**Tracked row carrier: product brief**

**Why**
- Our crews treat and survey row crops, often on wet ground. They need a battery-driven, radio-controlled rubber-tracked carrier that straddles one row.
- We build and repair our own field equipment.

**Crop and instruments**
- Plants 330 mm high pass under everything, in a tunnel at least 650 mm wide.
- Two instruments, up to 120 mm high, look down on the row near the rear from 350 to 500 mm above ground. Each needs a clear view of 170 x 90 mm.

**Load**
- 200 kg in a closed, lockable cabinet.
- Cases 500 x 250 mm in section go in from one end.

**Driving**
- 2.5 to 4 km/h; turns on the spot.
- Loaded, it starts and makes short climbs at 15 degrees, and holds there when stopped.
- Mean ground pressure below 30 kPa.
- 48 V, to suit our chargers. Mean draw 650 W, loaded on the level, for 2 hours.

**Transport**
- At most 1,350 mm wide, 1,500 long and 1,100 high; 350 kg empty.

**Control and safety**
- Radio control from 50 m on any side.
- Emergency stop to EN ISO 13850. A lost link also stops the machine.

**Environment and service**
- Rain, mud, dust and stones. Electrics stay dry.
- The tracks and their drives are adjusted, and a worn track roller is replaced, in the field with hand tools.

**Volume and cost**
- 40 a year. Mid-priced: sound, but no luxury.

**Making**
- Our workshop machines, welds, cuts, forms and coats metal. Regular suppliers cast, forge, mould plastics and rubber, cut gears, heat-treat, plate, wind springs and build electronics.

# The design

**1. Loads from the field**

By groups I estimate 275 kg empty. I size loads at 312 kg, where a piece-by-piece sum points, so 512 kg loaded, or 5,023 N. I assume rolling resistance of 0.1 and sliding friction of 0.6.

- Climb at 15 degrees: 1,300 + 485 = 1,785 N. At the track's 114.6 mm pitch radius, that is 102 N m for each of two sprockets.
- Spot turn, with 675 mm between outer rollers and 926 mm between tracks: 0.6 x 5,023 x 0.675 / 4 / 0.926 = 549 N a side. With rolling resistance, each sprocket needs 92 N m.
- Worst corner: on uneven ground the machine stands on two diagonal rollers, 2.5 kN each.

**2. Stacking the machine over the plants**

The instrument rack's hangers end 370 mm above ground. Its floor lies at 418 to 424 mm, and the base frame starts at 560 mm, which leaves 136 mm for instruments. The floor has openings of 190 x 130 and 190 x 100 mm.

The cabinet is 1,000 x 1,120 mm and ends at 950 mm. Its door opening reaches down to the floor, so cases slide in. Six lashing lugs stand on the cross rails.

Battery and electrics could go in the cabinet, but they would take cargo floor and put their weight higher. The space above the tracks and below the cabinet is free, so each track housing carries a box 186 mm wide and 242 mm high. Looms cross under the cabinet floor, above the rails' undersides.

**3. Two drives, because no shaft may cross the row**

Each track has its own 1 kW, 3,000 rpm servo motor, 20:1 worm gearbox and 2:1 chain. The sprocket turns at 75 rpm: 12 x 60 mm x 75 / 60 = 0.9 m/s, or 3.2 km/h.

A gearbox directly on the sprocket shaft loses. Inside, its 112 mm hub would narrow the 754 mm tunnel to 530 mm. Outside, it would make the machine 1,350 mm wide before any guard. It would also carry the full sprocket torque, 101 N m rated and 202 at peak, against a capacity of about 100. The chain halves that load and lifts gearbox and motor above the deck.

- Rated sprocket torque: 3.2 x 20 x 2 x 0.79 = 101 N m; peak is double.
- From rest the worm is less efficient. With 0.58 overall, twice rated motor torque gives 148 N m.
- Peak chain pull: 202 N m / 60.8 mm = 3.3 kN, on a 10B chain.
- That pull acts 56 mm outside the outer bearing's middle. It bends the 25 mm journal with 187 N m / 1,534 mm3 = 122 MPa. The torque adds 66 MPa of shear, 167 MPa combined, so the shaft is 42CrMo4.

The two 22205 bearings align themselves, since their housings sit in a welded frame. The outer one is fixed; the inner one floats 2 mm each way.

**4. Rigid rollers, and a frame that pays for them**

Sprung bogies would even out the ground but add pivots and wear points. At 0.9 m/s I accept fixed rollers, four a side, 90 mm across. Their axles lie in slots that open downward.

The frame takes the consequence. A diagonal roller in a turn drags with 0.6 x 2,511 = 1,507 N. Over 560 mm, shared equally by two legs, that is about 420 N m at each leg's top.

- Legs: 40 x 40 x 4 mm S355 tube, about 70 MPa.
- End cross rails: the same tube, so about 70 MPa again. A 2.5 mm wall would see 100, too much for the welds in the long run.
- Each side rail ends in a 40 mm steel block, bored to 28 mm diameter from its inner end. It leads the moment into both walls of the end rail.

**5. Keeping the track tight and letting a stone through**

An M16 rod moves the idler 15 mm forward or 35 mm back. A spanner reaches its nut through a slot in the inner plate.

Peak reverse torque loads the idler with 2 x 202 / 0.1146 = 3.5 kN. The recoil spring is therefore caged at 35 mm x 118 N/mm = 4.1 kN. It yields 25 mm to a stone, and nuts stop it at 7.1 kN.

**6. Dry rooms beside an open motor bay**

The motors are IP65, so their bay stays open. Welded partitions with sealed cable entries close off the battery on the left and the electrics on the right. Side doors press sponge seals onto welded frames.

The 48 V, 40 Ah battery feeds an 80 A fuse, isolator, contactor and dual driver. The stop button or a lost link opens the contactor and lets the spring brakes close. At 4 N m each they give 4 x 20 x 2 = 160 N m at the sprocket, against 74 needed at 15 degrees. A 500 W resistor takes braking energy that the battery can't.

**7. Making forty a year**

This volume doesn't repay moulds or press tools.

- Plates and sheets: laser-cut, folded where needed and welded. S235 serves most plates, DC01 most sheets. Most large plates and skins have their edges brushed by 0.3 mm, since they can't be tumbled.
- Tubes: sawn; rails that are welded shut have 5 mm holes to vent and drain.
- Rollers, hubs and housings: turned C45. Wheel bearing seats are ground in line.
- Track sprockets: 450 HB wear plate, laser-cut.
- Bought: tracks, chains and chain wheels, gearmotors, bearings, seals, hinges, locks and electrical units. The safety board is made to order.

**8. Assembly and service**

1. Weld the superstructure, track frames and housings in fixtures; coat them.
2. Fit tensioner, wheels and drive shaft to each track frame, then the track.
3. Lower the housing over it, shim it and fit six M16 bolts, then eight M8 bolts into the drive bearings' housings.
4. Fit the battery or electrics, then gearmotor, chain, covers and door.
5. Fit the antenna to the cabinet and hoist it, push both units under its feet and fit sixteen M10 bolts.
6. Lay the looms, wrap the antenna's plug in self-sealing tape, connect the battery last, and test the stops with the tracks raised.

The gearbox and its bracket slide 24 mm on the deck, enough for 3 % chain wear. A draw bolt behind the motor panel moves them.

**9. Check against the brief**

- Plant height: met, 370 mm, or 362 where the tread sinks in over its full width.
- Tunnel: met, 728 mm between bolt heads.
- Instruments: height met, 418 to 424 mm; room met, 136 mm for 120; view met, at least 190 x 100 mm for 170 x 90. The rack has no fixing holes, so they must be clamped.
- Payload: to be tested at 200 kg, which must be spread over at least 600 x 600 mm. The weak spot is fatigue at the frame's corners, where a crack could drop the load. With 2.5 mm end cross rails I estimate 145 MPa at the weld toes; their 4 mm wall brings that to 100. Turns to either side make it a range of 200 MPa. For fatigue class 90 and a safety factor of 1.35, the welds bear 2,000,000 x (90 / 1.35 / 200)^3 = 74,000 of the worst turns, against 24,000 with 2.5 mm. Rows of 100 m take 65 turns in two hours, so that is about 1,100 such runs. The stress is only estimated, and the leg nearer to the roller takes more than half: its share must be worked out, and strain gauges must confirm the stress before loaded field trials, and the manual has the corners checked for cracks each season.
- Cabinet: closed and lockable, met. It isn't sealed: slots in the floor and open seams let spray and dust in. Cases: met, 585 x 305 mm clear.
- Speed: met, 3.2 km/h.
- Spot turn: met by calculation on even ground, 92 N m against 101 rated and 142 from rest, with the peak limited as under "Climb". The friction is assumed, so grippy ground is to be tested. On two diagonal rollers the drag's arm doubles, which could take up to 155 N m. That isn't covered: the case must be reckoned in full before release, and the chain ratio raised if it holds.
- Climb: met by calculation, 102 N m against 148 from rest. At full peak the gearbox would see 104 N m, slightly above its capacity, so the driver must be set to limit the peak to 96 %; that leaves 142 N m from rest.
- Holding: met by calculation, 160 N m against 74.
- Mean ground pressure: met, reckoned as usual over the full track width, which wet soil bears on once the tread sinks in: 5,023 N / (2 x 148 x 675 mm) = 25 kPa. On hard ground only the 84 mm crown bears, with at least 44 kPa, but such ground carries that.
- Supply: 48 V, met.
- Mean draw: 502 N x 0.9 m/s / 0.79 = 572 W before motor and driver losses. Brakes, contactor and controls take another 31 W, so 650 W leaves only 47 W for those losses: not shown. They must be worked out, then tested; at 0.8 m/s, or 2.9 km/h, 110 W would be left.
- Running time: 1,920 Wh / 650 W = 2.95 h when new; to be tested. With a fifth of the capacity gone, 1,920 Wh x 0.8 / 650 W = 2.36 h are left. A 30 Ah battery would start at 2.2 h, and ageing would soon use up that margin. The 40 Ah fit a case of 150 x 360 x 160 mm: 104 cells of 5 Ah take 104 x 22 x 22 x 72 mm, or 3.6 of its 8.6 litres.
- Size: met. Width 1,227 mm, height 1,035 with the antenna and 950 without, length 1,293, or 1,308 with the idler fully forward.
- Mass: 275 to 312 kg estimated, within 350; to be weighed.
- Radio range: to be tested. On a side box, the antenna would be shaded by the cabinet toward the other side. So it stands at the edge of the cabinet's roof and ends at 950 + 85 = 1,035 mm. Its bracket also guards the cable, which runs down outside the cabinet, clear of the cargo.
- Emergency stop and lost link: to be tested and assessed to the standard. The controller's program is still to be written, and the button still needs a yellow background.
- Rain, mud and stones: sealing and recoil to be tested. The battery gauge, charge socket, power button and stop button have their backs in the open motor bay, where water could bridge bare contacts, even the stop's. Gauge and gearbox stand only 5 mm apart, too little for a cover with its flange and gasket. So all four are bought sealed to IP67 at front and back, and their potted leads run unbroken into the electrics' room. Water that passes their flanges only reaches the open bay.
- Field service: both tensions are set with hand tools, met. Roller change with a slack track is to be tried.
- Track change: the machine must be lifted and the housing taken off, my price for welded side plates.
- Volume: suits 40 a year. Cost: not costed; bought units and shop hours must be priced before release.

design.py (build123d, millimetres) builds the pieces and their assembly, and ends with product, the parts list, where each made piece names the folder of its shop programs. Its other words: bodies: what moves as one, the first standing still; joins: how the copies of a body hold; joints: a tree, each at 0 in the pose drawn; stops: copies that meet at the end of a range; couples: gears, screws, belts and cables; rolls: how it runs on the floor; springs: their two ends; cables: drawn only; order: each copy with the way it comes from, and how far; show: about six seconds of the product at work; along: threaded on before the wire is fixed; carries: the load of its use; yearly: how many are made in a year; spec: the ratings, loads, sizes and flows of such a product; drives: what moves each axis; tools: tool points with their payload. Part 1 of 4:

FILE: design.py
"""High-clearance rubber tracked chassis. x across, y from the door end to the drive end, z up."""

import math

from build123d import *


# ---------------------------------------------------------------- stock
T_WALL, T_SKIN, T_BOX, T_LIGHT, T_PLATE = 1.21, 1.52, 1.9, 3.04, 4.76  # the shop's gauges
T_THICK, T_BASE, T_DISC, T_BULKHEAD, T_SPROCKET = 6.35, 7.94, 9.53, 12.7, 15.88  # the shop's gauges
TUBE, TUBE_R = 40, 4
RAIL_WALL, END_RAIL_WALL, LEG_WALL = 2, 4, 4  # with 2.5 mm end rails, the corners' welds would bear only a third as many turns
CAP_L, CAP_BORE, CAP_BORE_L = TUBE, 28, 34  # each side rail ends in a block, which leads the leg's moment into both walls of the end cross rail
ANGLE, ANGLE_WALL = 20, 2
VENT_D = 5  # drains each closed tube
EDGE = 0.5  # lead-in on turned edges
EDGE_BREAK = 0.3  # on sheets and plates that are too large to tumble: brushed off at the bench after the laser

# ---------------------------------------------------------------- cabinet, legs and rack
CABINET_W, CABINET_L = 1000, 1120
Z_FOOT, Z_BASE, Z_TOP = 320, 560, 950
Z_FLOOR = Z_BASE + TUBE + T_SKIN
WALL_H = Z_TOP - T_WALL - Z_FLOOR
INSIDE_W, INSIDE_L = CABINET_W - 2 * T_WALL, CABINET_L - 2 * T_WALL
STITCH_PITCH, STITCH_GAP, STITCH_H = 66, 46, 1  # the open seam between the stitch welds at the foot of each wall
LEG_SPAN = 940
LEG_Y = (CABINET_L - TUBE) / 2
LEG_L = Z_BASE - Z_FOOT
SIDE_RAIL_L, CROSS_RAIL_L = CABINET_L - 2 * CAP_L, CABINET_W - 2 * TUBE
ROOF_SIDE_L, ROOF_CROSS_L = INSIDE_L - 2 * ANGLE, INSIDE_W - 2 * ANGLE
RACK_W, RACK_L, HANGER_L, Z_RACK = 434, 360, 190, 418
RACK_Y = (CABINET_L - RACK_L) / 2
HANGER_X, HANGER_Y = (RACK_W - TUBE) / 2, (LEG_Y - RACK_L + TUBE, LEG_Y)
RACK_SIDE_L, RACK_REAR_L = RACK_L - 2 * TUBE, RACK_W - 2 * TUBE
RACK_OPENING_W, RACK_OPENINGS = 190, ((-70, 130), (76, 100))  # middle and length of each
CROSS_RAIL_Y = (-290, -35, HANGER_Y[0])
FOOT_L, FOOT_BOLTS, GUSSET = 120, (140, 90), 33
LASHING_W, LASHING_H, LASHING_EYE, LASHING_SLOT = 36, 42, 20, (46, 16)
LASHINGS = [(x, y) for x in (-330, 330) for y in CROSS_RAIL_Y]

# ---------------------------------------------------------------- doors
DOOR_W, DOOR_H, DOOR_GAP, DOOR_FLANGE = 600, 300, 2.5, 13
Z_DOOR = Z_FLOOR + DOOR_GAP + DOOR_H / 2
HINGE, HINGE_LEAF, HINGE_HOLES = 40, 5, 25
DOOR_HINGES, SIDE_DOOR_HINGES = 206, 115
LOCK_W, LOCK_L, LOCK_HOLES, LOCK_BARREL, LOCK_INSET, LOCK_DROP = 28, 86, 42, 20, 37, 14
STOP_DEPTH, STOP_LAP, STOP_FLANGE = 18, 17, 33  # the lip that a door shuts on
CAM_DEPTH, CAM_REACH, CAM_SQUARE, CAM_HUB = STOP_DEPTH + 0.1, 34, 8, 24
RAMP_FROM, RAMP_W, RAMP_L, RAMP_ANGLE, RAMP_R = 1, 18, 15, 22, 6  # the cam's lead-in, which draws the door 6 mm onto its seal
BUFFER_W, BUFFER_T, BUFFER_L = 12, 5, 180
SIDE_DOOR_W, SIDE_DOOR_H = 500, 215
SEAL_W, SEAL_H, SEAL_INSET, HINGE_LAP = 12, 20, 3.5, 33  # the seal passes inside the hinges' nuts
CLINCH = {4: (5.4, 7.9), 5: (6.4, 8.7)}  # shank and body of self-clinching nuts

# ---------------------------------------------------------------- track housing; u runs outward from its middle
HOUSING_W, HOUSING_L, Z_SKIRT = 186, 1200, 101
U_OUT = HOUSING_W / 2
U_IN = U_OUT - T_PLATE
Z_DECK = Z_FOOT - T_PLATE
Z_UNDER = Z_DECK - T_PLATE
Z_NOSE, NOSE_CUT, TAIL_CUT = 210, 105, 15
STIFFENER_H = 10
PLATE_WINDOWS, PLATE_WINDOW_H = ((-458, 98), (88, 90), (422, 170)), 27  # middle and length of each
SPANNER_Y, SPANNER_W, SPANNER_Z, SPANNER_H = -285, 36, 188, 82
BOSS_Y, BOSS_Z, BOSS_D, BOSS_L = (-187, 38, 263), 140, 32, 35
T_SHIM = T_BOX  # the frame is so much narrower than the housing; a gauge more or less takes up what the welding leaves
DROPOUT_W = 34  # lets the drive shaft in from below

# ---------------------------------------------------------------- track and its wheels
TRACK_W, TRACK_PITCH, TRACK_LINKS = 148, 60, 46
U_TRACK = -7  # the track runs nearer to the inner plate; its frame and wheels are measured from its own middle
CARCASS, TREAD, CORD = 15, 14, 7
CROWN_W, CROWN_DROP, CARCASS_CHAMFER = 84, 8, 4
TRACK_PHASE = 22  # from the start of the sprocket's wrap to the first pocket
TREAD_BLOCK = ((15, -9), (24, -13), (33, -13), (41, -8), (50, -13), (60, -18), (70, -20), (70, -7), (58, -4), (52, 1), (41, 3), (37, 7), (35, 14), (27, 14), (25, 7), (15, 5))
POCKET, POCKET_W, POCKET_DEPTH = 26, 21, 9.5
LUG_U, LUG_W, LUG_L, LUG_H = 19.5, 17, 28, 14
SPROCKET_Y, SPROCKET_Z, SPROCKET_TEETH = 523, 161, 12
SPROCKET_R = SPROCKET_TEETH * TRACK_PITCH / (2 * math.pi) - CORD
TOOTH_H, TOOTH_ROOT, TOOTH_TIP = 8.5, 23, 13
IDLER_Z, IDLER_R = 164, 104
ROLLER_Y, ROLLER_D, ROLLER_W = (-335, -110, 115, 340), 90, 100
ROLLER_Z = CARCASS + TREAD + ROLLER_D / 2
WAIST_D, WAIST_W, RIM_CHAMFER = 55, 60, 2  # clears the guide lugs
HUB_D, HUB_PILOT, HUB_FLANGE, HUB_PCD, HUB_SCREWS, HUB_SCREW_HOLE = 96, 60, 12, 78, 4, 9
SPOKE_HOLE, SPOKE_R, SPOKE_HOLES = 42, 73, 8
WHEEL_BEARING, DRIVE_BEARING = (20, 47, 14), (25, 52, 18)  # 6204-2RS, and 22205, which aligns itself
WHEEL_BORE, DRIVE_BORE = WHEEL_BEARING[1] - 0.02, DRIVE_BEARING[1] + 0.01  # N7 where the outer ring turns under the load, H7 where it stands
WHEEL_SEAL, DRIVE_SEAL = (20, 47, 7), (30, 52, 7)  # DIN 3760 AS, packed with grease
U_BEARING, WHEEL_CORE = 25, 42  # the step that a wheel bearing is pressed against, and the bore between the two steps
U_WHEEL_CLIP, U_WHEEL_SEAL = U_BEARING + WHEEL_BEARING[2], ROLLER_W / 2 - 1 - WHEEL_SEAL[2]
CLIP_GROOVE_D, CLIP_GROOVE_W = 49.5, 1.85  # DIN 472, 47 mm
AXLE_D, AXLE_BODY, AXLE_FLATS, AXLE_TAP, AXLE_DRILL = 19.99, 26, 14, 21, 26  # h6
U_AXLE_SHOULDER = U_BEARING - 0.15  # leaves the inner rings end play, so that no press force passes the balls

# ---------------------------------------------------------------- track frame and tensioner
U_CHEEK = 70
U_FRAME = U_CHEEK - T_PLATE
CHEEK_Z, EAR_R = (105, 215), 27
CHEEK_WINDOWS, CHEEK_WINDOW_H = ((-100, 110), (137, 130), (378, 170)), 56  # middle and length of each
ROLLER_AXLE_L, IDLER_AXLE_L = 2 * U_CHEEK - 1, 2 * U_CHEEK + 1
TAKE_UP, SET_BACK, RECOIL = 15, 35, 25  # the idler is screwed forward and back so far, and yields so far to a stone
U_FORK = U_FRAME - 1 - T_THICK
FORK_H, FORK_REACH, T_CROSSHEAD, IDLER_FLOAT = 60, 112, T_SPROCKET, 0.3
NOSE_Y, NOSE_GAP, NOSE_HOLE, Z_NOSE_PLATE = (-480, -362, -205), (110, 86), 76, 123.5  # tips, throat and tail; the gap for the idler at the first two
ROD_L, ROD_PITCH, ROD_AHEAD = 430, 2, 25  # it stands so far ahead of the crosshead while the track is new
SPRING_D, SPRING_WIRE, SPRING_COILS, SPRING_L, SPRING_FREE = 65, 12, 12, 240, 275
SEAT_D, SEAT_T, SEAT_SPIGOT, SEAT_L, SEAT_BORE = 66, 5, 39, 13, 17
NUT_H = {(16, "full"): 14.8, (16, "thin"): 8, (20, "thin"): 10, (10, "full"): 8.4, (10, "thin"): 5, (8, "full"): 6.8, (6, "full"): 5.2}
Y_SEAT = SPANNER_Y + NUT_H[16, "full"] / 2
BULKHEAD_Y, BULKHEAD_H = (Y_SEAT + 2 * SEAT_T + SPRING_L, 215), 70
Y_CAGE = BULKHEAD_Y[0] + T_BULKHEAD
ROD_NUTS = ((Y_SEAT, -1), (BULKHEAD_Y[0] - SEAT_L - RECOIL, -1), (Y_CAGE + 3, 1))  # the working face of each pair: front, stop and rear

# ---------------------------------------------------------------- drive shaft
FLANGE_D, FLANGE_T, FLANGE_PCD = 108, 9, 90
FLANGE_SPIGOT, FLANGE_L, FLANGE_WALL, FLANGE_RELIEF, FLANGE_STEP = 64, 42, 12, 45, 8  # a seal's seat, a wall, the bearing's seat
FLANGE_GROOVE_D, FLANGE_GROOVE_W = 55, 2.15  # DIN 472, 52 mm
DOWEL, DOWEL_AT = (6, 30), (-FLANGE_PCD / 2, 0)  # clocks the housing in the cheek
U_JOURNAL_END, BEARING_FLOAT = U_IN - FLANGE_WALL, 2  # the outer bearing is fixed; the inner one floats so far each way
U_JOURNAL = U_JOURNAL_END - DRIVE_BEARING[2]
U_FLOATING = BEARING_FLOAT - U_JOURNAL
U_FLOATING_END = U_FLOATING - DRIVE_BEARING[2]
SHAFT_D, JOURNAL_D, STUB_D, COLLAR_D, COLLAR_L, SHAFT_TAIL = 29.98, 25.01, 24.98, 36, 6, 4  # h7, k5, h7
JOURNAL_GROOVE_D, JOURNAL_GROOVE_W = 23.9, 1.3  # DIN 471, 25 mm
SLEEVE = (25, 30, 26.5)  # clamps the fixed bearing, and the outer seal runs on it
HUB_BORE, HUB_L, CENTRE_D = 30, 40, 4
SHAFT_GROOVE_D, SHAFT_GROOVE_W = 28.6, 1.6  # DIN 471, 30 mm
KEY_W, KEY_H, KEY_SEAT, KEYWAY, KEY_L = 8, 7, 4, 3.3, 32  # DIN 6885 A

# ---------------------------------------------------------------- chain drive: ISO 606 10B-1
CHAIN_PITCH, CHAIN_ROLLER, CHAIN_INSIDE, CHAIN_LINKS = 15.875, 10.16, 9.65, 52
BIG_TEETH, SMALL_TEETH, TEETH_W, TEETH_TIP, TEETH_SEAT, TEETH_FLANK = 24, 12, 9.1, 4, 5.15, 30
CHAIN_BORE, BIG_HUB, SMALL_HUB, BUSH_D = 25, (75, 25.4), (42, 30), 57  # diameter and length of each hub; taper bush 1610
BUSH_KEY_L, WHEEL_KEY_L, END_WASHER, END_TAP, END_DRILL = 22, 28, (35, 8), 21, 26  # DIN 6885 B; M10 in the end of each shaft
U_WHEEL_FACE = U_JOURNAL_END + SLEEVE[2] + BIG_HUB[1]
U_CHAIN, U_SHAFT_END = U_WHEEL_FACE - TEETH_W / 2, U_WHEEL_FACE - 1
FREE_LINKS = CHAIN_LINKS - (BIG_TEETH + SMALL_TEETH) / 2
CHAIN_CENTRES = CHAIN_PITCH / 4 * (FREE_LINKS + math.sqrt(FREE_LINKS**2 - 2 * ((BIG_TEETH - SMALL_TEETH) / math.pi) ** 2))
COVER_R, COVER_DEPTH, COVER_GAP, COVER_STUD, COVER_SCREWS = (73, 46), 35, 8, 22, (80, 155)
U_COVER = U_OUT + COVER_GAP + T_SKIN + COVER_DEPTH

# ---------------------------------------------------------------- gearmotor
GEAR_W, GEAR_HUB, GEAR_HALF, GEAR_TOP, WORM_Z, GEAR_NECK, GEAR_SPIGOT = 103, 112, 72, 102, 63, 95, 80  # NMRV 063
GEAR_FEET, GEAR_FOOT_T, GEAR_FOOT_HOLE, GEAR_SHOULDER = (85, 100), 8, 8.5, 32  # NMRV 063
GEAR_U, GEAR_Z, GEAR_RATIO = 33, Z_DECK + T_BASE + GEAR_HALF, 20
CHAIN_LEAN = math.acos((GEAR_Z - SPROCKET_Z) / CHAIN_CENTRES)
GEAR_Y = SPROCKET_Y - CHAIN_CENTRES * math.sin(CHAIN_LEAN)
Z_MOTOR = GEAR_Z + WORM_Z
MOTOR_SIDE, MOTOR_L, MOTOR_TORQUE, MOTOR_RPM, EFFICIENCY = 80, 190, 3.2, 3000, 0.79  # worm and chain together
MOTOR_PILOT, MOTOR_PCD, MOTOR_FLANGE, MOTOR_SHAFT, MOTOR_SHAFT_L, MOTOR_KEY = 70, 90, 10, 19, 35, (25, 6, 6)  # 80 mm servo frame
Z_MOTOR_KEY, MOTOR_KEY_SEAT, MOTOR_SOCKET, QUILL_D, QUILL_L = GEAR_NECK - MOTOR_SHAFT_L / 2 - 2, 3.5, 4, 30, 42
BRACKET_U, BRACKET_L, BRACKET_WINDOW = (-84, 88), 160, (56, 76)
BRACKET_SLOT, CHAIN_TAKE_UP = 26, 24  # the gearbox is drawn so far forward as the chain wears by 3 %
SLOT_MIDDLE = CHAIN_TAKE_UP - BRACKET_SLOT / 2
U_SLOTS, BRACKET_SLOTS = -52, (30, 94)  # four slots beside the gearbox, which a spanner reaches through the box's window
DRAW_U, DRAW_Z, DRAW_LUG = 68, T_BASE + 8.3, (30, 30)  # a flat of the draw bolt's head lies on the bracket
Y_DRAW = GEAR_Y - BRACKET_L / 2
Y_ANCHOR = Y_DRAW - T_BASE - BRACKET_SLOT

# ---------------------------------------------------------------- side boxes
BOX_L, Z_BOX, BOX_LIP, BOX_RETURN = 956, 557, 22, 24.5
BOX_WINDOW_Y, BOX_WINDOW_L, BOX_WINDOW_H = 357, 200, 70
SIDE_HINGE_Y = -BOX_L / 2 + BOX_RETURN + DOOR_GAP / 2
SIDE_DOOR_Y, SIDE_DOOR_Z = SIDE_HINGE_Y + (DOOR_GAP + SIDE_DOOR_W) / 2, Z_BOX - BOX_LIP - 2 - SIDE_DOOR_H / 2
POST_Y, POST_L = SIDE_DOOR_Y + SIDE_DOOR_W / 2 + DOOR_GAP, Z_BOX - BOX_LIP - Z_DECK
POST_SCREWS = [(POST_Y + 20, Z_DECK + POST_L / 2 + z) for z in (-90, 90)]
RETURN_SCREWS = [(BOX_L / 2 - 13.5, z) for z in (420, 485)]
LIP_SCREWS = [(y, Z_BOX - 14) for y in (260, 450)]
PANEL_U, Z_STOP, Z_GAUGE, Z_SOCKET, Z_BUTTON = -50, 509, 463, 424, 392
GAUGE_CUT, STOP_BODY = (52.4, 25.4), 34
ANTENNA_AT, ANTENNA_HOLE = (60, 290), 10.2  # beside the cabinet's roof, so that the cable keeps out of the cargo
GUARD_L, GUARD_OUT, GUARD_GAP = 385, 45, 45  # the antenna's bracket guards the cable too; a spanner reaches the nut through the gap
ANTENNA_D, ANTENNA_H, ANTENNA_FOOT, ANTENNA_STUD = 12, 85, (20, 10), (10, 12)  # diameter and length of its foot and its stud
GROMMET_U, GROMMET_Y, GROMMET_HOLE, GROMMET_BORE = -55, (95, 155), 40, 32
ACCESS_D = 60  # plugged holes in the top, over each pair of bolts
ENTRY_CUT, ENTRY_LIP, Z_ENTRY = (46, 112), 3, 445  # the cables' way through the partition
Z_LOOM, LOOM_STRAP_X, TIE_SLOT = 578, 200, (10, 6)

# ---------------------------------------------------------------- battery and electrics
BAY_U, BAY_Y, BAY_L, BAY_BOLTS = -5, -193, 440, (40, 400)
BATTERY, PAD_T, PAD_SQUEEZE, PAD_L, TRAY_LIP, STRAP_W = (150, 360, 160), 6, 1.8, 50, 15, 64
FUSE_Y, FUSE_Z, FUSE_HOLES, FUSE_TAB = 11, 385, (0, 76), (32, 120)
U_TRAY_LIP = BAY_U - (BATTERY[0] + 1) / 2
Z_BATTERY = Z_DECK + T_BOX + PAD_T - PAD_SQUEEZE
STRAP_H = BATTERY[2] + 2 * (PAD_T - PAD_SQUEEZE)
U_MOUNT, MOUNT_H, MOUNT_TOE, EAR_T = -77, 176, 35, 4
UNITS = {  # on the equipment plate: middle (y, z), and the screws' spacing along y and z
    "Motor driver": ((-297, 412), (176, 100)), "Contactor": ((-177, 372), (0, 56)), "Isolator": ((-113, 372), (0, 66)),
    "Fuse block": ((-70, 380), FUSE_HOLES), "Converter": ((-42, 465), (76, 0)), "Receiver": ((-24, 365), (0, 46))}
BOARD_AT, BOARD, BOARD_T, BOARD_HOLES, BOARD_STANDOFF = (-144, 451), (100, 70), 1.6, (90, 60), 10
BOARD_PLUGS = {"supply": (-28, 27), "stop": (-8, 27), "radio": (28, 27), "driver": (-5, -8), "coil": (-24, -27), "left brake": (2, -27), "right brake": (26, -27)}
RESISTOR_AT, RESISTOR, RESISTOR_EAR, RESISTOR_HOLES = (-45, 168), (80, 185, 40), (15, 2), (40, 202)  # on the deck of the right motor bay
# Each cable that passes the right partition: its diameter, and its place (u, z) from the middle of the entry
ENTRY = {"plus": (6.5, 0, 46), "minus": (6.5, 0, 32), "left brake": (4, 0, -12), "left motor": (9, 0, -28), "left encoder": (6, 0, -44),
         "right encoder": (6, 14, Z_MOTOR - Z_ENTRY + 11), "right motor": (9, 14, Z_MOTOR - Z_ENTRY), "right brake": (4, 14, Z_MOTOR - Z_ENTRY - 11),
         "antenna": (3, -14, 50), "stop": (4, -14, 38), "gauge plus": (2, -14, 22), "gauge minus": (2, -14, 12), "charge plus": (4, -14, -8), "charge minus": (4, -14, -20),
         "button": (3, -14, -34), "resistor": (6, -14, -48)}
Z_POLE, POLE_PITCH = Z_BATTERY + BATTERY[2] - 30, 14
BATTERY_ENTRY = {"plus": (6.5, 0, 46), "minus": (6.5, 0, Z_POLE - POLE_PITCH / 2 - Z_ENTRY)}  # and the left one

PAYLOAD = 200
SIDES = (-1, 1)
ON_BASE = (Align.CENTER, Align.CENTER, Align.MIN)
UNDER = (Align.CENTER, Align.CENTER, Align.MAX)


# ================================================================ geometry of belts and chains
def wrap(wheels):
    """For a band laid anticlockwise round wheels (y, z, radius): the angles at which it meets and leaves each."""
    leaves = [math.atan2(b[1] - a[1], b[0] - a[0]) - math.acos((a[2] - b[2]) / math.dist(a[:2], b[:2])) for a, b in zip(wheels, wheels[1:] + wheels[:1])]
    return [(meets, meets + (left - meets) % math.tau) for meets, left in zip(leaves[-1:] + leaves[:-1], leaves)]


def on_wheel(wheel, angle, off=0):
    return Vector(wheel[0] + (wheel[2] + off) * math.cos(angle), wheel[1] + (wheel[2] + off) * math.sin(angle))


def runs(wheels, off=0):
    """Each wheel with the angle where the band meets it, the length of its arc and that of the straight after it."""
    return [(a, start, (a[2] + off) * (end - start), (on_wheel(b, end) - on_wheel(a, end)).length) for a, b, (start, end) in zip(wheels, wheels[1:] + wheels[:1], wrap(wheels))]


def on_band(wheels, distance, off=0):
    """The point of the wheels' outline, and the angle of its normal, so far along a line that lies off from it."""
    distance %= sum(arc + straight for _, _, arc, straight in runs(wheels, off))
    for wheel, start, arc, straight in runs(wheels, off):
        if distance <= arc + straight:
            angle = start + min(distance, arc) / (wheel[2] + off)
            return on_wheel(wheel, angle) + Vector(-math.sin(angle), math.cos(angle)) * max(distance - arc, 0), angle
        distance -= arc + straight


def outline(wheels, off=0):
    """The face that a band encloses."""
    with BuildSketch() as face:
        with BuildLine():
            for a, b, (start, end) in zip(wheels, wheels[1:] + wheels[:1], wrap(wheels)):
                ThreePointArc(*(on_wheel(a, angle, off) for angle in (start, (start + end) / 2, end)))
                Line(on_wheel(a, end, off), on_wheel(b, end, off))
        make_face()
    return face.sketch


def up_chain(distance):
    """The point (y, z) so far from the drive shaft toward the gearbox."""
    return SPROCKET_Y - distance * math.sin(CHAIN_LEAN), SPROCKET_Z + distance * math.cos(CHAIN_LEAN)


def track_wheels(idler_y):
    return [(SPROCKET_Y, SPROCKET_Z, SPROCKET_R), (idler_y, IDLER_Z, IDLER_R), *((y, ROLLER_Z, ROLLER_D / 2) for y in (ROLLER_Y[0], ROLLER_Y[-1]))]


def taut_idler():
    """Where the idler stands when the track's cords are taut."""
    y = -HOUSING_L / 2 + IDLER_R
    for _ in range(20):
        y += (sum(arc + straight for _, _, arc, straight in runs(track_wheels(y), CORD)) - TRACK_LINKS * TRACK_PITCH) / 2
    return y


IDLER_Y = taut_idler()
TRACK_WHEELS = track_wheels(IDLER_Y)
SHAFT_TURN = math.degrees(on_band(TRACK_WHEELS, TRACK_PHASE, CORD)[1])
CHAIN_WHEELS = [(SPROCKET_Y, SPROCKET_Z, BIG_TEETH * CHAIN_PITCH / math.tau), (GEAR_Y, GEAR_Z, SMALL_TEETH * CHAIN_PITCH / math.tau)]
CHAIN_PHASE = (math.radians(SHAFT_TURN) - wrap(CHAIN_WHEELS)[0][0]) * CHAIN_WHEELS[0][2] % CHAIN_PITCH
GEAR_TURN = math.degrees(on_band(CHAIN_WHEELS, CHAIN_PHASE + CHAIN_PITCH * math.ceil(sum(runs(CHAIN_WHEELS)[0][2:]) / CHAIN_PITCH + 1))[1])
COVER_WHEELS = [(SPROCKET_Y, SPROCKET_Z, COVER_R[0]), *((y, GEAR_Z, COVER_R[1]) for y in (GEAR_Y, GEAR_Y - CHAIN_TAKE_UP))]


# ================================================================ sections that many pieces share
def folded(corners, thickness, radius=None):
    """The section of a sheet that is folded square at each corner of its middle line."""
    points = [Vector(*c) for c in corners]
    ways = [(b - a).normalized() for a, b in zip(points, points[1:])]
    lefts = [Vector(-w.Y, w.X) * thickness / 2 for w in ways]
    shifts = [lefts[0], *(a + b for a, b in zip(lefts, lefts[1:])), lefts[-1]]
    with BuildSketch() as section:
        with BuildLine():
            Polyline(*(p - s for p, s in zip(points, shifts)), *(p + s for p, s in zip(points[::-1], shifts[::-1])), close=True)
        make_face()
        for point, shift, a, b in zip(points[1:], shifts[1:], ways, ways[1:]):
            inward = shift * a.cross(b).Z
            fillet(section.vertices().sort_by_distance(point + inward)[0], radius or thickness)
            fillet(section.vertices().sort_by_distance(point - inward)[0], (radius or thickness) + thickness)
    return section.sketch


def half_section(*corners):
    """Corners (diameter, z) or (diameter, z, chamfer) of a turned piece, as a face to revolve about Z."""
    with BuildSketch() as section:
        with BuildLine():
            Polyline(*((c[0] / 2, c[1]) for c in corners), close=True)
        make_face()
        for d, z, size in (c for c in corners if len(c) == 3):
            chamfer(section.vertices().sort_by_distance((d / 2, z, 0))[0], size)
    return Plane.XZ * section.sketch


def grid(a, b):
    """The corners of a rectangle a by b; two points if one side is 0."""
    return sorted({(i * a / 2, j * b / 2) for i in SIDES for j in SIDES})


def circle_of(diameter, count=4, start=45):
    return [(diameter / 2 * math.cos(a := math.radians(start + 360 * k / count)), diameter / 2 * math.sin(a)) for k in range(count)]


def cut_edges(plate):
    """The edges round both faces of a flat plate."""
    return plate.faces().filter_by(Axis.Z).edges()


def folded_edges(sheet, thickness):
    """The same round a folded sheet: the long sides of its faces that are one thickness wide."""
    rims = sheet.faces().filter_by(lambda face: face.area < thickness * face.outer_wire().length / 2)
    return rims.edges().filter_by(lambda edge: abs(edge.length - thickness) > 0.01)


def square_tube(length, wall, vent=False):
    with BuildPart() as tube:
        with BuildSketch():
            RectangleRounded(TUBE, TUBE, TUBE_R)
            RectangleRounded(TUBE - 2 * wall, TUBE - 2 * wall, max(TUBE_R - wall, EDGE), mode=Mode.SUBTRACT)
        extrude(amount=length / 2, both=True)
        if vent:
            with Locations(Plane.XZ.offset(TUBE / 2)):
                Hole(VENT_D / 2, 2 * wall)
    return tube.part


def angle_bar(length):
    with BuildPart() as bar:
        with BuildSketch():
            Rectangle(ANGLE, ANGLE_WALL, align=Align.MIN)
            Rectangle(ANGLE_WALL, ANGLE, align=Align.MIN)
        extrude(amount=length / 2, both=True)
    return bar.part


def blank(width, height, thickness, hole=None):
    with BuildPart() as plate:
        Box(width, height, thickness, align=ON_BASE)
        if hole:
            Hole(hole / 2)
    return plate.part


def ring(bore, outside, length):
    with BuildPart() as part:
        Cylinder(outside / 2, length, align=ON_BASE)
        Hole(bore / 2)
    return part.part


# ================================================================ cabinet, legs and rack
def make_side_rail():
    return square_tube(SIDE_RAIL_L, RAIL_WALL, vent=True)


def make_cross_rail():
    return square_tube(CROSS_RAIL_L, RAIL_WALL, vent=True)


def make_end_cross_rail():
    return square_tube(CROSS_RAIL_L, END_RAIL_WALL, vent=True)


def make_rail_cap():
    """Its bore opens into the side rail and drains through it."""
    with BuildPart() as cap:
        with BuildSketch():
            RectangleRounded(TUBE, TUBE, TUBE_R)
        extrude(amount=CAP_L / 2, both=True)
        with Locations(Plane.XY.offset(CAP_L / 2)):
            Hole(CAP_BORE / 2, CAP_BORE_L)
    return cap.part


def make_leg():
    return square_tube(LEG_L, LEG_WALL)


def make_foot_plate():
    with BuildPart() as foot:
        with BuildSketch():
            RectangleRounded(HOUSING_W, FOOT_L, 5)
            with Locations(grid(*FOOT_BOLTS)):
                Circle(6, mode=Mode.SUBTRACT)
            Circle(VENT_D, mode=Mode.SUBTRACT)
        extrude(amount=T_PLATE)
    return foot.part


def make_gusset():
    with BuildPart() as gusset:
        with BuildSketch():
            Polygon((0, 0), (GUSSET, 0), (GUSSET, 2), (2, GUSSET), (0, GUSSET), align=None)
        extrude(amount=T_PLATE / 2, both=True)
    return gusset.part


def make_rack_hanger():
    return square_tube(HANGER_L, RAIL_WALL)


def make_rack_side_rail():
    return square_tube(RACK_SIDE_L, RAIL_WALL, vent=True)


def make_rack_rear_rail():
    return square_tube(RACK_REAR_L, RAIL_WALL, vent=True)


def make_rack_floor():
    with BuildPart() as floor:
        with BuildSketch():
            Rectangle(RACK_W, RACK_SIDE_L)
            Rectangle(RACK_REAR_L, RACK_L)
            for y, length in RACK_OPENINGS:
                with Locations((0, y)):
                    RectangleRounded(RACK_OPENING_W, length, 3, mode=Mode.SUBTRACT)
        extrude(amount=T_THICK)
        chamfer(cut_edges(floor), EDGE_BREAK)
    return floor.part


def make_cabinet_floor():
    with BuildPart() as floor:
        Box(CABINET_W, CABINET_L, T_SKIN, align=ON_BASE)
        with Locations(grid(CROSS_RAIL_L - TUBE, CABINET_L - 2.5 * TUBE)):
            Hole(VENT_D)  # drains
        with Locations(LASHINGS):
            Box(*LASHING_SLOT, 3 * T_SKIN, mode=Mode.SUBTRACT)  # round each lug and its welds
        chamfer(cut_edges(floor), EDGE_BREAK)
    return floor.part


def make_lashing_lug():
    with BuildPart() as lug:
        with BuildSketch():
            Rectangle(LASHING_W, LASHING_H - LASHING_W / 2, align=(Align.CENTER, Align.MIN))
            with Locations((0, LASHING_H - LASHING_W / 2)):
                Circle(LASHING_W / 2)
                Circle(LASHING_EYE / 2, mode=Mode.SUBTRACT)
        extrude(amount=T_THICK / 2, both=True)
    return lug.part


def make_cabinet_roof():
    with BuildPart() as roof:
        Box(CABINET_W, CABINET_L, T_WALL, align=ON_BASE)
        chamfer(cut_edges(roof), EDGE_BREAK)
    return roof.part


def stitched_wall(width, door=0):
    """A wall's outline, with the open seams between its stitch welds; none lies over a corner's tube or under the door."""
    count = int((width - 2 * TUBE) / STITCH_PITCH) + 1
    gaps = [x for k in range(count) if abs(x := (k - (count - 1) / 2) * STITCH_PITCH) > (door + STITCH_GAP) / 2 or not door]
    with BuildSketch() as wall:
        Rectangle(width, WALL_H)
        with Locations([(x, -WALL_H / 2) for x in gaps]):
            Rectangle(STITCH_GAP, 2 * STITCH_H, mode=Mode.SUBTRACT)
    return wall.sketch


def make_cabinet_side_wall():
    with BuildPart() as wall:
        extrude(stitched_wall(INSIDE_L), T_WALL)
        chamfer(cut_edges(wall), EDGE_BREAK)
    return wall.part


def make_cabinet_rear_wall():
    with BuildPart() as wall:
        extrude(stitched_wall(CABINET_W), T_WALL)
        chamfer(cut_edges(wall), EDGE_BREAK)
    return wall.part


def hinge_holes(edge, spacing, side):
    """The screw holes of two hinges whose pins stand at edge, in the leaves on that side."""
    return [(edge + side * HINGE_HOLES / 2, y + k * HINGE_HOLES / 2) for y in (-spacing / 2, spacing / 2) for k in SIDES]


def make_cabinet_front_wall():
    """Its origin is the middle of the door."""
    with BuildPart() as wall:
        with BuildSketch():
            with Locations((0, Z_FLOOR + WALL_H / 2 - Z_DOOR)):
                add(stitched_wall(CABINET_W, DOOR_W + 2 * DOOR_GAP))
            Rectangle(DOOR_W + 2 * DOOR_GAP, DOOR_H + 2 * DOOR_GAP, mode=Mode.SUBTRACT)
        extrude(amount=-T_WALL)
        chamfer(cut_edges(wall), EDGE_BREAK)
        with Locations(hinge_holes(-(DOOR_W + DOOR_GAP) / 2, DOOR_HINGES, -1)):
            Hole(CLINCH[5][0] / 2)  # left sharp, for the clinch nuts to grip
    return wall.part


def make_corner_post():
    return angle_bar(WALL_H)


def make_roof_side_rail():
    return angle_bar(ROOF_SIDE_L)


def make_roof_cross_rail():
    return angle_bar(ROOF_CROSS_L)


def make_antenna_bracket():
    """x points outward from the cabinet's flank, z = 0 is level with the roof. Below its shelf it folds round the cable, and it is open behind."""
    half, web, out = 15, 15 + 2 * T_SKIN, GUARD_OUT - T_SKIN / 2
    reach = LEG_SPAN / 2 + ANTENNA_AT[0] - CABINET_W / 2
    with BuildPart() as bracket:
        extrude(Plane.XZ * folded([(T_SKIN / 2, -GUARD_L), (T_SKIN / 2, -T_SKIN / 2), (GUARD_OUT, -T_SKIN / 2)], T_SKIN), half, both=True)
        extrude(Plane.XY.offset(-GUARD_L) * folded([(T_SKIN / 2, half), (T_SKIN / 2, -web), (out, -web), (out, half)], T_SKIN), GUARD_L - GUARD_GAP, dir=(0, 0, 1))
        with Locations((reach, 0)):
            Hole(ANTENNA_HOLE / 2, 2 * T_SKIN)
        with Locations((reach, -web, -100), (reach, -web, 60 - GUARD_L)), Locations(grid(14, 0)):
            Box(4, 3 * T_SKIN, 8, mode=Mode.SUBTRACT)  # for cable ties
    return bracket.part


def make_loom_strap():
    """Carries the cables across, under the floor; it is deep enough to pass their plugs, and slotted for ties."""
    half, low = (GROMMET_Y[1] - GROMMET_Y[0] + GROMMET_HOLE) / 2, Z_LOOM - Z_BASE - TUBE - 4.5 - T_SKIN / 2
    with BuildPart() as strap:
        corners = [(-half - 16, -T_SKIN / 2), (-half, -T_SKIN / 2), (-half, low), (half, low), (half, -T_SKIN / 2), (half + 16, -T_SKIN / 2)]
        extrude(Plane.XZ * folded(corners, T_SKIN), 10, both=True)
        with BuildSketch(Plane.XY.offset(low)), Locations(grid(GROMMET_Y[1] - GROMMET_Y[0], 0)), Locations(grid(24, 0)):
            SlotOverall(*TIE_SLOT, rotation=90)
        extrude(amount=T_SKIN, both=True, mode=Mode.SUBTRACT)
    return strap.part


# ================================================================ doors; z = 0 is the outer face, the hinges are at -x
def door_pan(width, height, hinges, lock_drop):
    with BuildPart() as door:
        for plane, span, length in ((Plane.XZ, width, height), (Plane.YZ, height, width)):
            half = (span - T_SKIN) / 2
            corners = [(-half, -DOOR_FLANGE), (-half, -T_SKIN / 2), (half, -T_SKIN / 2), (half, -DOOR_FLANGE)]
            extrude(plane * folded(corners, T_SKIN), length / 2 - 2.5 * T_SKIN, both=True)
        with Locations(hinge_holes(-(width + DOOR_GAP) / 2, hinges, 1)):
            Hole(CLINCH[5][0] / 2, 2 * T_SKIN)
        with Locations((width / 2 - LOCK_INSET, -lock_drop)), Locations(grid(0, LOCK_HOLES)):
            Hole(LOCK_BARREL / 2 + 0.15, 2 * T_SKIN)
    return door.part


def make_front_door():
    return door_pan(DOOR_W, DOOR_H, DOOR_HINGES, LOCK_DROP)


def make_side_door():
    return door_pan(SIDE_DOOR_W, SIDE_DOOR_H, SIDE_DOOR_HINGES, 0)


def make_door_stop():
    """A Z whose web stands at the edge of the door's opening, and whose flange lies behind the wall."""
    flange, lip = -T_WALL - T_SKIN / 2, -STOP_DEPTH + T_SKIN / 2
    with BuildPart() as stop:
        section = folded([(STOP_FLANGE, flange), (T_SKIN / 2, flange), (T_SKIN / 2, lip), (-STOP_LAP - DOOR_GAP, lip)], T_SKIN)
        extrude(Plane.XZ * section, DOOR_H / 2 + DOOR_GAP, both=True)
    return stop.part


def make_box_post():
    """An angle that stands on the door frame and carries the motor panel."""
    with BuildPart() as post:
        extrude(Plane.XZ * folded([(STOP_FLANGE, -T_BOX / 2), (T_BOX / 2, -T_BOX / 2), (T_BOX / 2, T_BOX - STOP_DEPTH)], T_BOX), POST_L / 2, both=True)
        with Locations([(y - POST_Y, z - Z_DECK - POST_L / 2) for y, z in POST_SCREWS]):
            Hole(CLINCH[5][0] / 2, 2 * T_BOX)
    return post.part


def door_opening(grown=0):
    """The clear opening of a side door's frame, about the door's middle."""
    with BuildSketch() as opening, Locations(((HINGE_LAP - STOP_LAP) / 2, 0)):
        RectangleRounded(SIDE_DOOR_W - HINGE_LAP - STOP_LAP + 2 * grown, SIDE_DOOR_H - 2 * STOP_LAP + 2 * grown, 3 + grown)
    return opening.sketch


def make_door_frame():
    """Drawn in (y, z). It is welded tight all round behind a side door; rain that passes the door's edge runs out in front of it."""
    front = T_BOX - BOX_L / 2
    with BuildPart() as frame:
        with BuildSketch():
            with Locations((front, Z_DECK)):
                Rectangle(POST_Y + T_BOX - front, Z_BOX - T_BOX - Z_DECK, align=Align.MIN)
            with Locations((SIDE_DOOR_Y, SIDE_DOOR_Z)):
                add(door_opening(), mode=Mode.SUBTRACT)
        extrude(amount=T_BOX / 2, both=True)
    return frame.part


def make_door_seal():
    """It sticks to the door, and the frame's face squeezes it from 20 to 14.6, by 27 %."""
    # It is drawn at its free height, and without its hollow
    with BuildPart() as seal:
        extrude(door_opening(STOP_LAP - SEAL_INSET), -SEAL_H)
        extrude(door_opening(STOP_LAP - SEAL_INSET - SEAL_W), -SEAL_H, mode=Mode.SUBTRACT)
    return seal.part


def make_door_buffer():
    return blank(BUFFER_W, BUFFER_L, BUFFER_T)


def hinge_leaf(side):
    """The fixed leaf (-1) has the outer knuckles and the pin, the moving leaf (1) the middle knuckle."""
    pin = Plane.XZ.shift_origin((0, 0, HINGE_LEAF))
    with BuildPart() as leaf:
        with Locations((side * HINGE / 4, 0)):
            Box(HINGE / 2, HINGE, HINGE_LEAF, align=ON_BASE)
        with Locations(pin):
            Cylinder(HINGE_LEAF, HINGE)
        with Locations((0, 0, HINGE_LEAF)), Locations(grid(0, 0 if side < 0 else HINGE)):
            Box(2 * HINGE_LEAF + 0.4, HINGE / 2 + 0.1, 3 * HINGE_LEAF, mode=Mode.SUBTRACT)
        with Locations(pin):
            Cylinder(2 if side < 0 else 2.04, HINGE, mode=Mode.ADD if side < 0 else Mode.SUBTRACT)
        with Locations((side * HINGE_HOLES / 2, 0, HINGE_LEAF)), Locations(grid(0, HINGE_HOLES)):
            CounterSinkHole(2.75, 5.6, counter_sink_angle=90)
    return leaf.part


def make_hinge_fixed_leaf():
    return hinge_leaf(-1)


def make_hinge_moving_leaf():
    return hinge_leaf(1)


def make_lock_body():
    """Escutcheon, threaded barrel with its quarter-turn stops, and the key cylinder, which keeps it from turning."""
    with BuildPart() as body:
        with BuildSketch(), Locations((0, -LOCK_HOLES / 2 - 2)):
            SlotOverall(LOCK_L, LOCK_W, rotation=90)
        extrude(amount=4)
        chamfer(body.edges().group_by(Axis.Z)[-1], 1.5)
        Cylinder(LOCK_BARREL / 2, CAM_DEPTH - 0.2, align=UNDER)
        with Locations((0, -LOCK_HOLES)):
            Cylinder(LOCK_BARREL / 2, 14, align=UNDER)
        Hole(5.05)
        revolve(half_section((0, -CAM_DEPTH), (16, -CAM_DEPTH), (16, -13), (0, -13)), Axis.Z, 130, mode=Mode.SUBTRACT)
    return body.part


def make_lock_handle():
    with BuildPart() as handle:
        with BuildSketch(Plane.XY.offset(4.1)), Locations((0, -LOCK_HOLES / 2 - 2.5)):
            SlotOverall(66, 19, rotation=90)
        extrude(amount=3)
        chamfer(handle.edges().group_by(Axis.Z)[-1], 1)
        with BuildSketch(Plane.XY.offset(7.1)), Locations((0, -LOCK_HOLES)):
            Circle(7.5)
            Circle(6.5, mode=Mode.SUBTRACT)
            Rectangle(1.5, 8)
        extrude(amount=-1.5, mode=Mode.SUBTRACT)
        with Locations((0, 0, 4.1)):
            Cylinder(5, CAM_DEPTH + 4.1, align=UNDER)
        revolve(half_section((8, 0.5 - CAM_DEPTH), (15.6, 0.5 - CAM_DEPTH), (15.6, -13.2), (8, -13.2)), Axis.Z, 40)
        with Locations((0, 0, -CAM_DEPTH)):
            Box(CAM_SQUARE - 0.2, CAM_SQUARE - 0.2, T_LIGHT - 0.2, align=UNDER)
        with Locations((0, 0, -CAM_DEPTH - T_LIGHT)):
            Cylinder(2.5, 11, align=ON_BASE, mode=Mode.SUBTRACT)
    return handle.part


def make_lock_cam():
    """The wing on its leading side is bent away from the lip, as a ramp. It starts behind the spindle, so that it passes the lip when unlocked."""
    edge, turn = CAM_REACH - RAMP_W, math.radians(RAMP_ANGLE)
    bend = Axis((0, RAMP_FROM, -T_LIGHT - RAMP_R), (1, 0, 0))
    with BuildPart() as cam:
        with BuildSketch() as flat:
            Circle(CAM_HUB / 2)
            with Locations((0, RAMP_FROM)):
                Rectangle(CAM_REACH, CAM_HUB / 2 - RAMP_FROM, align=Align.MIN)
            fillet(flat.vertices().sort_by_distance((CAM_REACH, CAM_HUB, 0))[0], 4)
            Rectangle(CAM_SQUARE, CAM_SQUARE, mode=Mode.SUBTRACT)
        extrude(amount=-T_LIGHT)
        with BuildSketch(Plane.XZ.offset(-RAMP_FROM)) as root, Locations((edge, -T_LIGHT)):
            Rectangle(RAMP_W, T_LIGHT, align=Align.MIN)
        revolve(axis=bend, revolution_arc=RAMP_ANGLE)
        extrude(root.sketch.rotate(bend, RAMP_ANGLE), RAMP_L, dir=(0, -math.cos(turn), -math.sin(turn)))
    return cam.part


# ================================================================ track housing; upright plates are drawn in (y, z)
def side_plate_outline():
    end = HOUSING_L / 2
    with BuildSketch() as plate:
        Polygon((-end, Z_UNDER), (-end, Z_NOSE), (NOSE_CUT - end, Z_SKIRT), (end - TAIL_CUT, Z_SKIRT), (end, Z_NOSE), (end, Z_UNDER), align=None)
        fillet(plate.vertices().filter_by(lambda v: v.Y < Z_UNDER - 1), 30)
        with Locations([(y, BOSS_Z) for y in BOSS_Y]):
            Circle(8.75, mode=Mode.SUBTRACT)
        with Locations((SPROCKET_Y, SPROCKET_Z)), Locations(circle_of(FLANGE_PCD)):
            Circle(5, mode=Mode.SUBTRACT)
    return plate.sketch


def make_inner_plate():
    with BuildPart() as plate:
        with BuildSketch():
            add(side_plate_outline())
            for y, length in PLATE_WINDOWS:
                with Locations((y, Z_UNDER)):
                    RectangleRounded(length, 2 * PLATE_WINDOW_H, 2.5, mode=Mode.SUBTRACT)
            with Locations((SPANNER_Y, SPANNER_Z)):
                RectangleRounded(SPANNER_W, SPANNER_H, 2.5, mode=Mode.SUBTRACT)
        extrude(amount=T_PLATE / 2, both=True)
        chamfer(cut_edges(plate), EDGE_BREAK)
    return plate.part


STANDOFF_HOLES = [up_chain(distance) for distance in COVER_SCREWS]


def make_outer_plate():
    with BuildPart() as plate:
        with BuildSketch():
            add(side_plate_outline())
            with Locations((SPROCKET_Y, SPROCKET_Z / 2)):
                SlotCenterToCenter(SPROCKET_Z, DROPOUT_W, rotation=90, mode=Mode.SUBTRACT)
        extrude(amount=T_PLATE / 2, both=True)
        chamfer(cut_edges(plate), EDGE_BREAK)
        with Locations(STANDOFF_HOLES):
            Hole(5.25)
    return plate.part


FOOT_HOLES = [(u, end * LEG_Y + y) for end in SIDES for u, y in grid(*FOOT_BOLTS)]
BRACKET_HOLES = [(U_SLOTS + u, GEAR_Y - SLOT_MIDDLE + y) for u, y in grid(*BRACKET_SLOTS)]
BAY_HOLES = [(BAY_U + u, BAY_Y + y) for u, y in grid(*BAY_BOLTS)]
RESISTOR_BOLTS = [(RESISTOR_AT[0] + u, RESISTOR_AT[1] + y) for u, y in grid(*RESISTOR_HOLES)]
ACCESS_HOLES = [*((BAY_U, y) for _, y in BAY_HOLES[:2]), *((U_SLOTS, y) for _, y in BRACKET_HOLES[:2])]


def make_deck():
    """The left one is the right one turned over; there the resistor's holes drain the motor bay."""
    with BuildPart() as deck:
        Box(HOUSING_W, HOUSING_L, T_PLATE)
        chamfer(cut_edges(deck), EDGE_BREAK)
        with Locations(FOOT_HOLES + BRACKET_HOLES):
            Hole(6.25)
        with Locations(BAY_HOLES):
            Hole(4)
        with Locations(RESISTOR_BOLTS):
            Hole(3.3)
        with Locations((0, -LEG_Y), (0, LEG_Y)):
            Hole(VENT_D)
    return deck.part


def make_deck_stiffener():
    return blank(2 * U_IN, STIFFENER_H, T_PLATE)


# ================================================================ track frame and tensioner
def axle_slot(reach):
    """Takes the flats of an axle that lies at the origin; it opens toward -x, so far off, with a flared mouth."""
    half = AXLE_FLATS / 2 + 0.15
    with BuildSketch() as slot:
        Circle(AXLE_D / 2 + 0.155)
        Rectangle(2 * AXLE_D, 2 * half, mode=Mode.INTERSECT)
        Polygon((0, half), (8 - reach, half), (-reach - 2, half + 2.5), (-reach - 2, -half - 2.5), (8 - reach, -half), (0, -half), align=None)
    return slot.sketch


def make_frame_cheek():
    """The rollers drop out below, and the idler pulls out in front."""
    low, top = CHEEK_Z
    nose = IDLER_Y - TAKE_UP - 32
    with BuildPart() as cheek:
        with BuildSketch() as shape:
            tail = top - SPROCKET_Z
            Polygon((nose, IDLER_Z - 26), (nose + 130, low), (ROLLER_Y[-1] + 70, low), (SPROCKET_Y, SPROCKET_Z - tail), (SPROCKET_Y, top), (nose + 100, top), (nose, IDLER_Z + 26), align=None)
            with Locations((SPROCKET_Y, SPROCKET_Z)):
                Circle(tail)
            with Locations([(y, ROLLER_Z + EAR_R) for y in ROLLER_Y]):
                SlotCenterToCenter(2 * EAR_R, 2 * EAR_R, rotation=90)
            with Locations((SPANNER_Y, SPANNER_Z)):
                RectangleRounded(SPANNER_W + 60, SPANNER_H + 36, 20)
            fillet(shape.vertices().filter_by(lambda v: v.X < nose + 1 or abs(v.Y - low) < 0.01 and min(abs(v.X - y) for y in ROLLER_Y) < EAR_R + 1), 3)
            with Locations((SPANNER_Y, SPANNER_Z)):
                RectangleRounded(SPANNER_W + 14, SPANNER_H, 6, mode=Mode.SUBTRACT)
            for y, length in CHEEK_WINDOWS:
                with Locations((y, SPROCKET_Z)):
                    SlotOverall(length, CHEEK_WINDOW_H, mode=Mode.SUBTRACT)
        extrude(amount=T_PLATE / 2, both=True)
        chamfer(cut_edges(cheek), EDGE_BREAK)
        with BuildSketch():  # the seats bear over the plate's whole thickness
            with Locations([(y, ROLLER_Z) for y in ROLLER_Y]):
                add(axle_slot(EAR_R), rotation=90)
            with Locations((IDLER_Y + SET_BACK - 0.15, IDLER_Z)):
                add(axle_slot(IDLER_Y + SET_BACK - nose))
            with Locations([(y, BOSS_Z) for y in BOSS_Y]):
                Circle(BOSS_D / 2 + 0.1)
            with Locations((SPROCKET_Y, SPROCKET_Z)):
                Circle(FLANGE_SPIGOT / 2 + 0.15)
                with Locations(DOWEL_AT):
                    Circle(DOWEL[0] / 2 + 0.25)
        extrude(amount=T_PLATE, both=True, mode=Mode.SUBTRACT)
    return cheek.part


def make_frame_bulkhead():
    return blank(2 * U_FRAME, BULKHEAD_H, T_BULKHEAD, SEAT_BORE)


def make_nose_plate():
    """Ties the cheeks ahead of the first boss; its arms stiffen them beside the idler, against a side load there."""
    tips, throat, tail = NOSE_Y
    with BuildPart() as plate:
        with BuildSketch() as shape:
            Polygon((0, throat), (NOSE_GAP[1] / 2, throat), (NOSE_GAP[0] / 2, tips), (U_FRAME, tips), (U_FRAME, tail), (0, tail), align=None)
            fillet(shape.vertices().sort_by_distance((NOSE_GAP[1] / 2, throat, 0))[0], 5)
            mirror(about=Plane.YZ)
            with Locations((0, (throat + tail) / 2)):
                Circle(NOSE_HOLE / 2, mode=Mode.SUBTRACT)  # lets mud through
        extrude(amount=T_PLATE)
    return plate.part


def make_frame_shim():
    """Drawn about the boss; it is held by its tail, which reaches down to the skirt."""
    tail = BOSS_Z - Z_SKIRT - BOSS_D / 2
    with BuildPart() as shim:
        with BuildSketch():
            with Locations((0, -tail / 2)):
                SlotCenterToCenter(tail, BOSS_D, rotation=90)
            Circle(8.75, mode=Mode.SUBTRACT)
        extrude(amount=T_SHIM / 2, both=True)
    return shim.part


def make_frame_boss():
    with BuildPart() as boss:
        revolve(half_section((16, 0), (BOSS_D, 0, 1), (BOSS_D, BOSS_L, 1), (16, BOSS_L)), Axis.Z)  # M16 through
    return boss.part


def make_fork_leg():
    back = FORK_REACH + T_CROSSHEAD + 8
    with BuildPart() as leg:
        with BuildSketch():
            with Locations(((back - FORK_H / 2) / 2, 0)):
                Rectangle(back + FORK_H / 2, FORK_H)
            fillet(vertices().group_by(Axis.X)[0], FORK_H / 2 - 5)
            add(axle_slot(FORK_H / 2), mode=Mode.SUBTRACT)
        extrude(amount=T_THICK / 2, both=True)
    return leg.part


def make_fork_crosshead():
    return blank(2 * U_FORK, FORK_H, T_CROSSHEAD, 16)  # M16

def make_spring_seat():
    with BuildPart() as seat:
        revolve(half_section((SEAT_BORE, 0), (SEAT_D, 0, EDGE), (SEAT_D, SEAT_T, EDGE), (SEAT_SPIGOT, SEAT_T), (SEAT_SPIGOT, SEAT_L, 1), (SEAT_BORE, SEAT_L)), Axis.Z)
    return seat.part


def make_recoil_spring():
    """118 N/mm, caged on its rod at 4.1 kN and stopped at 7.1; the peak torque in reverse, or a stop on the brakes, puts 3.5 kN on the idler."""
    return ring(SPRING_D - 2 * SPRING_WIRE, SPRING_D, SPRING_L)


# ================================================================ rollers, idler and sprocket
def bearing_bore():
    """From each end of a wheel: the seat of a seal, a circlip's groove, and the seat of a bearing, down to its step."""
    half, far = ROLLER_W / 2, U_WHEEL_CLIP + CLIP_GROOVE_W
    side = [(WHEEL_CORE, U_BEARING), (WHEEL_BORE, U_BEARING), (WHEEL_BORE, U_WHEEL_CLIP), (CLIP_GROOVE_D, U_WHEEL_CLIP), (CLIP_GROOVE_D, far), (WHEEL_BORE, far),
            (WHEEL_BORE, half - 1), (WHEEL_BORE + 2, half), (0, half)]
    return half_section(*((d, -z) for d, z in side[::-1]), *side)


def make_road_roller():
    with BuildPart() as roller:
        Cylinder(ROLLER_D / 2, ROLLER_W)
        chamfer(roller.edges().filter_by(GeomType.CIRCLE), RIM_CHAMFER)
        with BuildSketch():
            Circle(ROLLER_D)
            Circle(WAIST_D / 2, mode=Mode.SUBTRACT)
        extrude(amount=WAIST_W / 2, both=True, mode=Mode.SUBTRACT)
        revolve(bearing_bore(), Axis.Z, mode=Mode.SUBTRACT)
    return roller.part


def make_idler_hub():
    side = [(WAIST_D, WAIST_W / 2 - HUB_FLANGE), (HUB_D, WAIST_W / 2 - HUB_FLANGE), (HUB_D, WAIST_W / 2, EDGE), (HUB_PILOT, WAIST_W / 2), (HUB_PILOT, ROLLER_W / 2, 1), (0, ROLLER_W / 2)]
    with BuildPart() as hub:
        revolve(half_section(*((d, -z, *rest) for d, z, *rest in side[::-1]), *side), Axis.Z)
        revolve(bearing_bore(), Axis.Z, mode=Mode.SUBTRACT)
        with Locations(circle_of(HUB_PCD)):
            Hole(4)  # M8
    return hub.part


def wheel_holes():
    """Pilot, screw holes and lightening holes of the idler discs and the sprocket."""
    with BuildSketch() as holes:
        Circle(HUB_PILOT / 2 + 0.15)
        with Locations(circle_of(HUB_PCD)):
            Circle(HUB_SCREW_HOLE / 2)
        with Locations(circle_of(2 * SPOKE_R, SPOKE_HOLES, 180 / SPOKE_HOLES)):
            Circle(SPOKE_HOLE / 2)
    return holes.sketch


def make_idler_disc():
    with BuildPart() as disc:
        Cylinder(IDLER_R, T_DISC, align=ON_BASE)
        extrude(wheel_holes(), T_DISC, mode=Mode.SUBTRACT)
    return disc.part


def make_track_sprocket():
    root, tip = SPROCKET_R - 2, SPROCKET_R + TOOTH_H
    with BuildPart() as sprocket:
        with BuildSketch() as shape:
            Circle(SPROCKET_R)
            with PolarLocations(0, SPROCKET_TEETH):
                Polygon((root, -TOOTH_ROOT / 2), (tip, -TOOTH_TIP / 2), (tip, TOOTH_TIP / 2), (root, TOOTH_ROOT / 2), align=None)
            fillet(shape.vertices().filter_by(lambda v: len(shape.edges().filter_by(lambda e: e.geom_type == GeomType.LINE and e.distance_to(v) < 0.01)) > 0), 3)
        extrude(amount=T_SPROCKET / 2, both=True)
        extrude(wheel_holes(), T_SPROCKET, both=True, mode=Mode.SUBTRACT)
    return sprocket.part


def keyway(bore):
    with BuildSketch() as way:
        Rectangle(bore / 2 + KEYWAY, KEY_W, align=(Align.MIN, Align.CENTER))
    return way.sketch
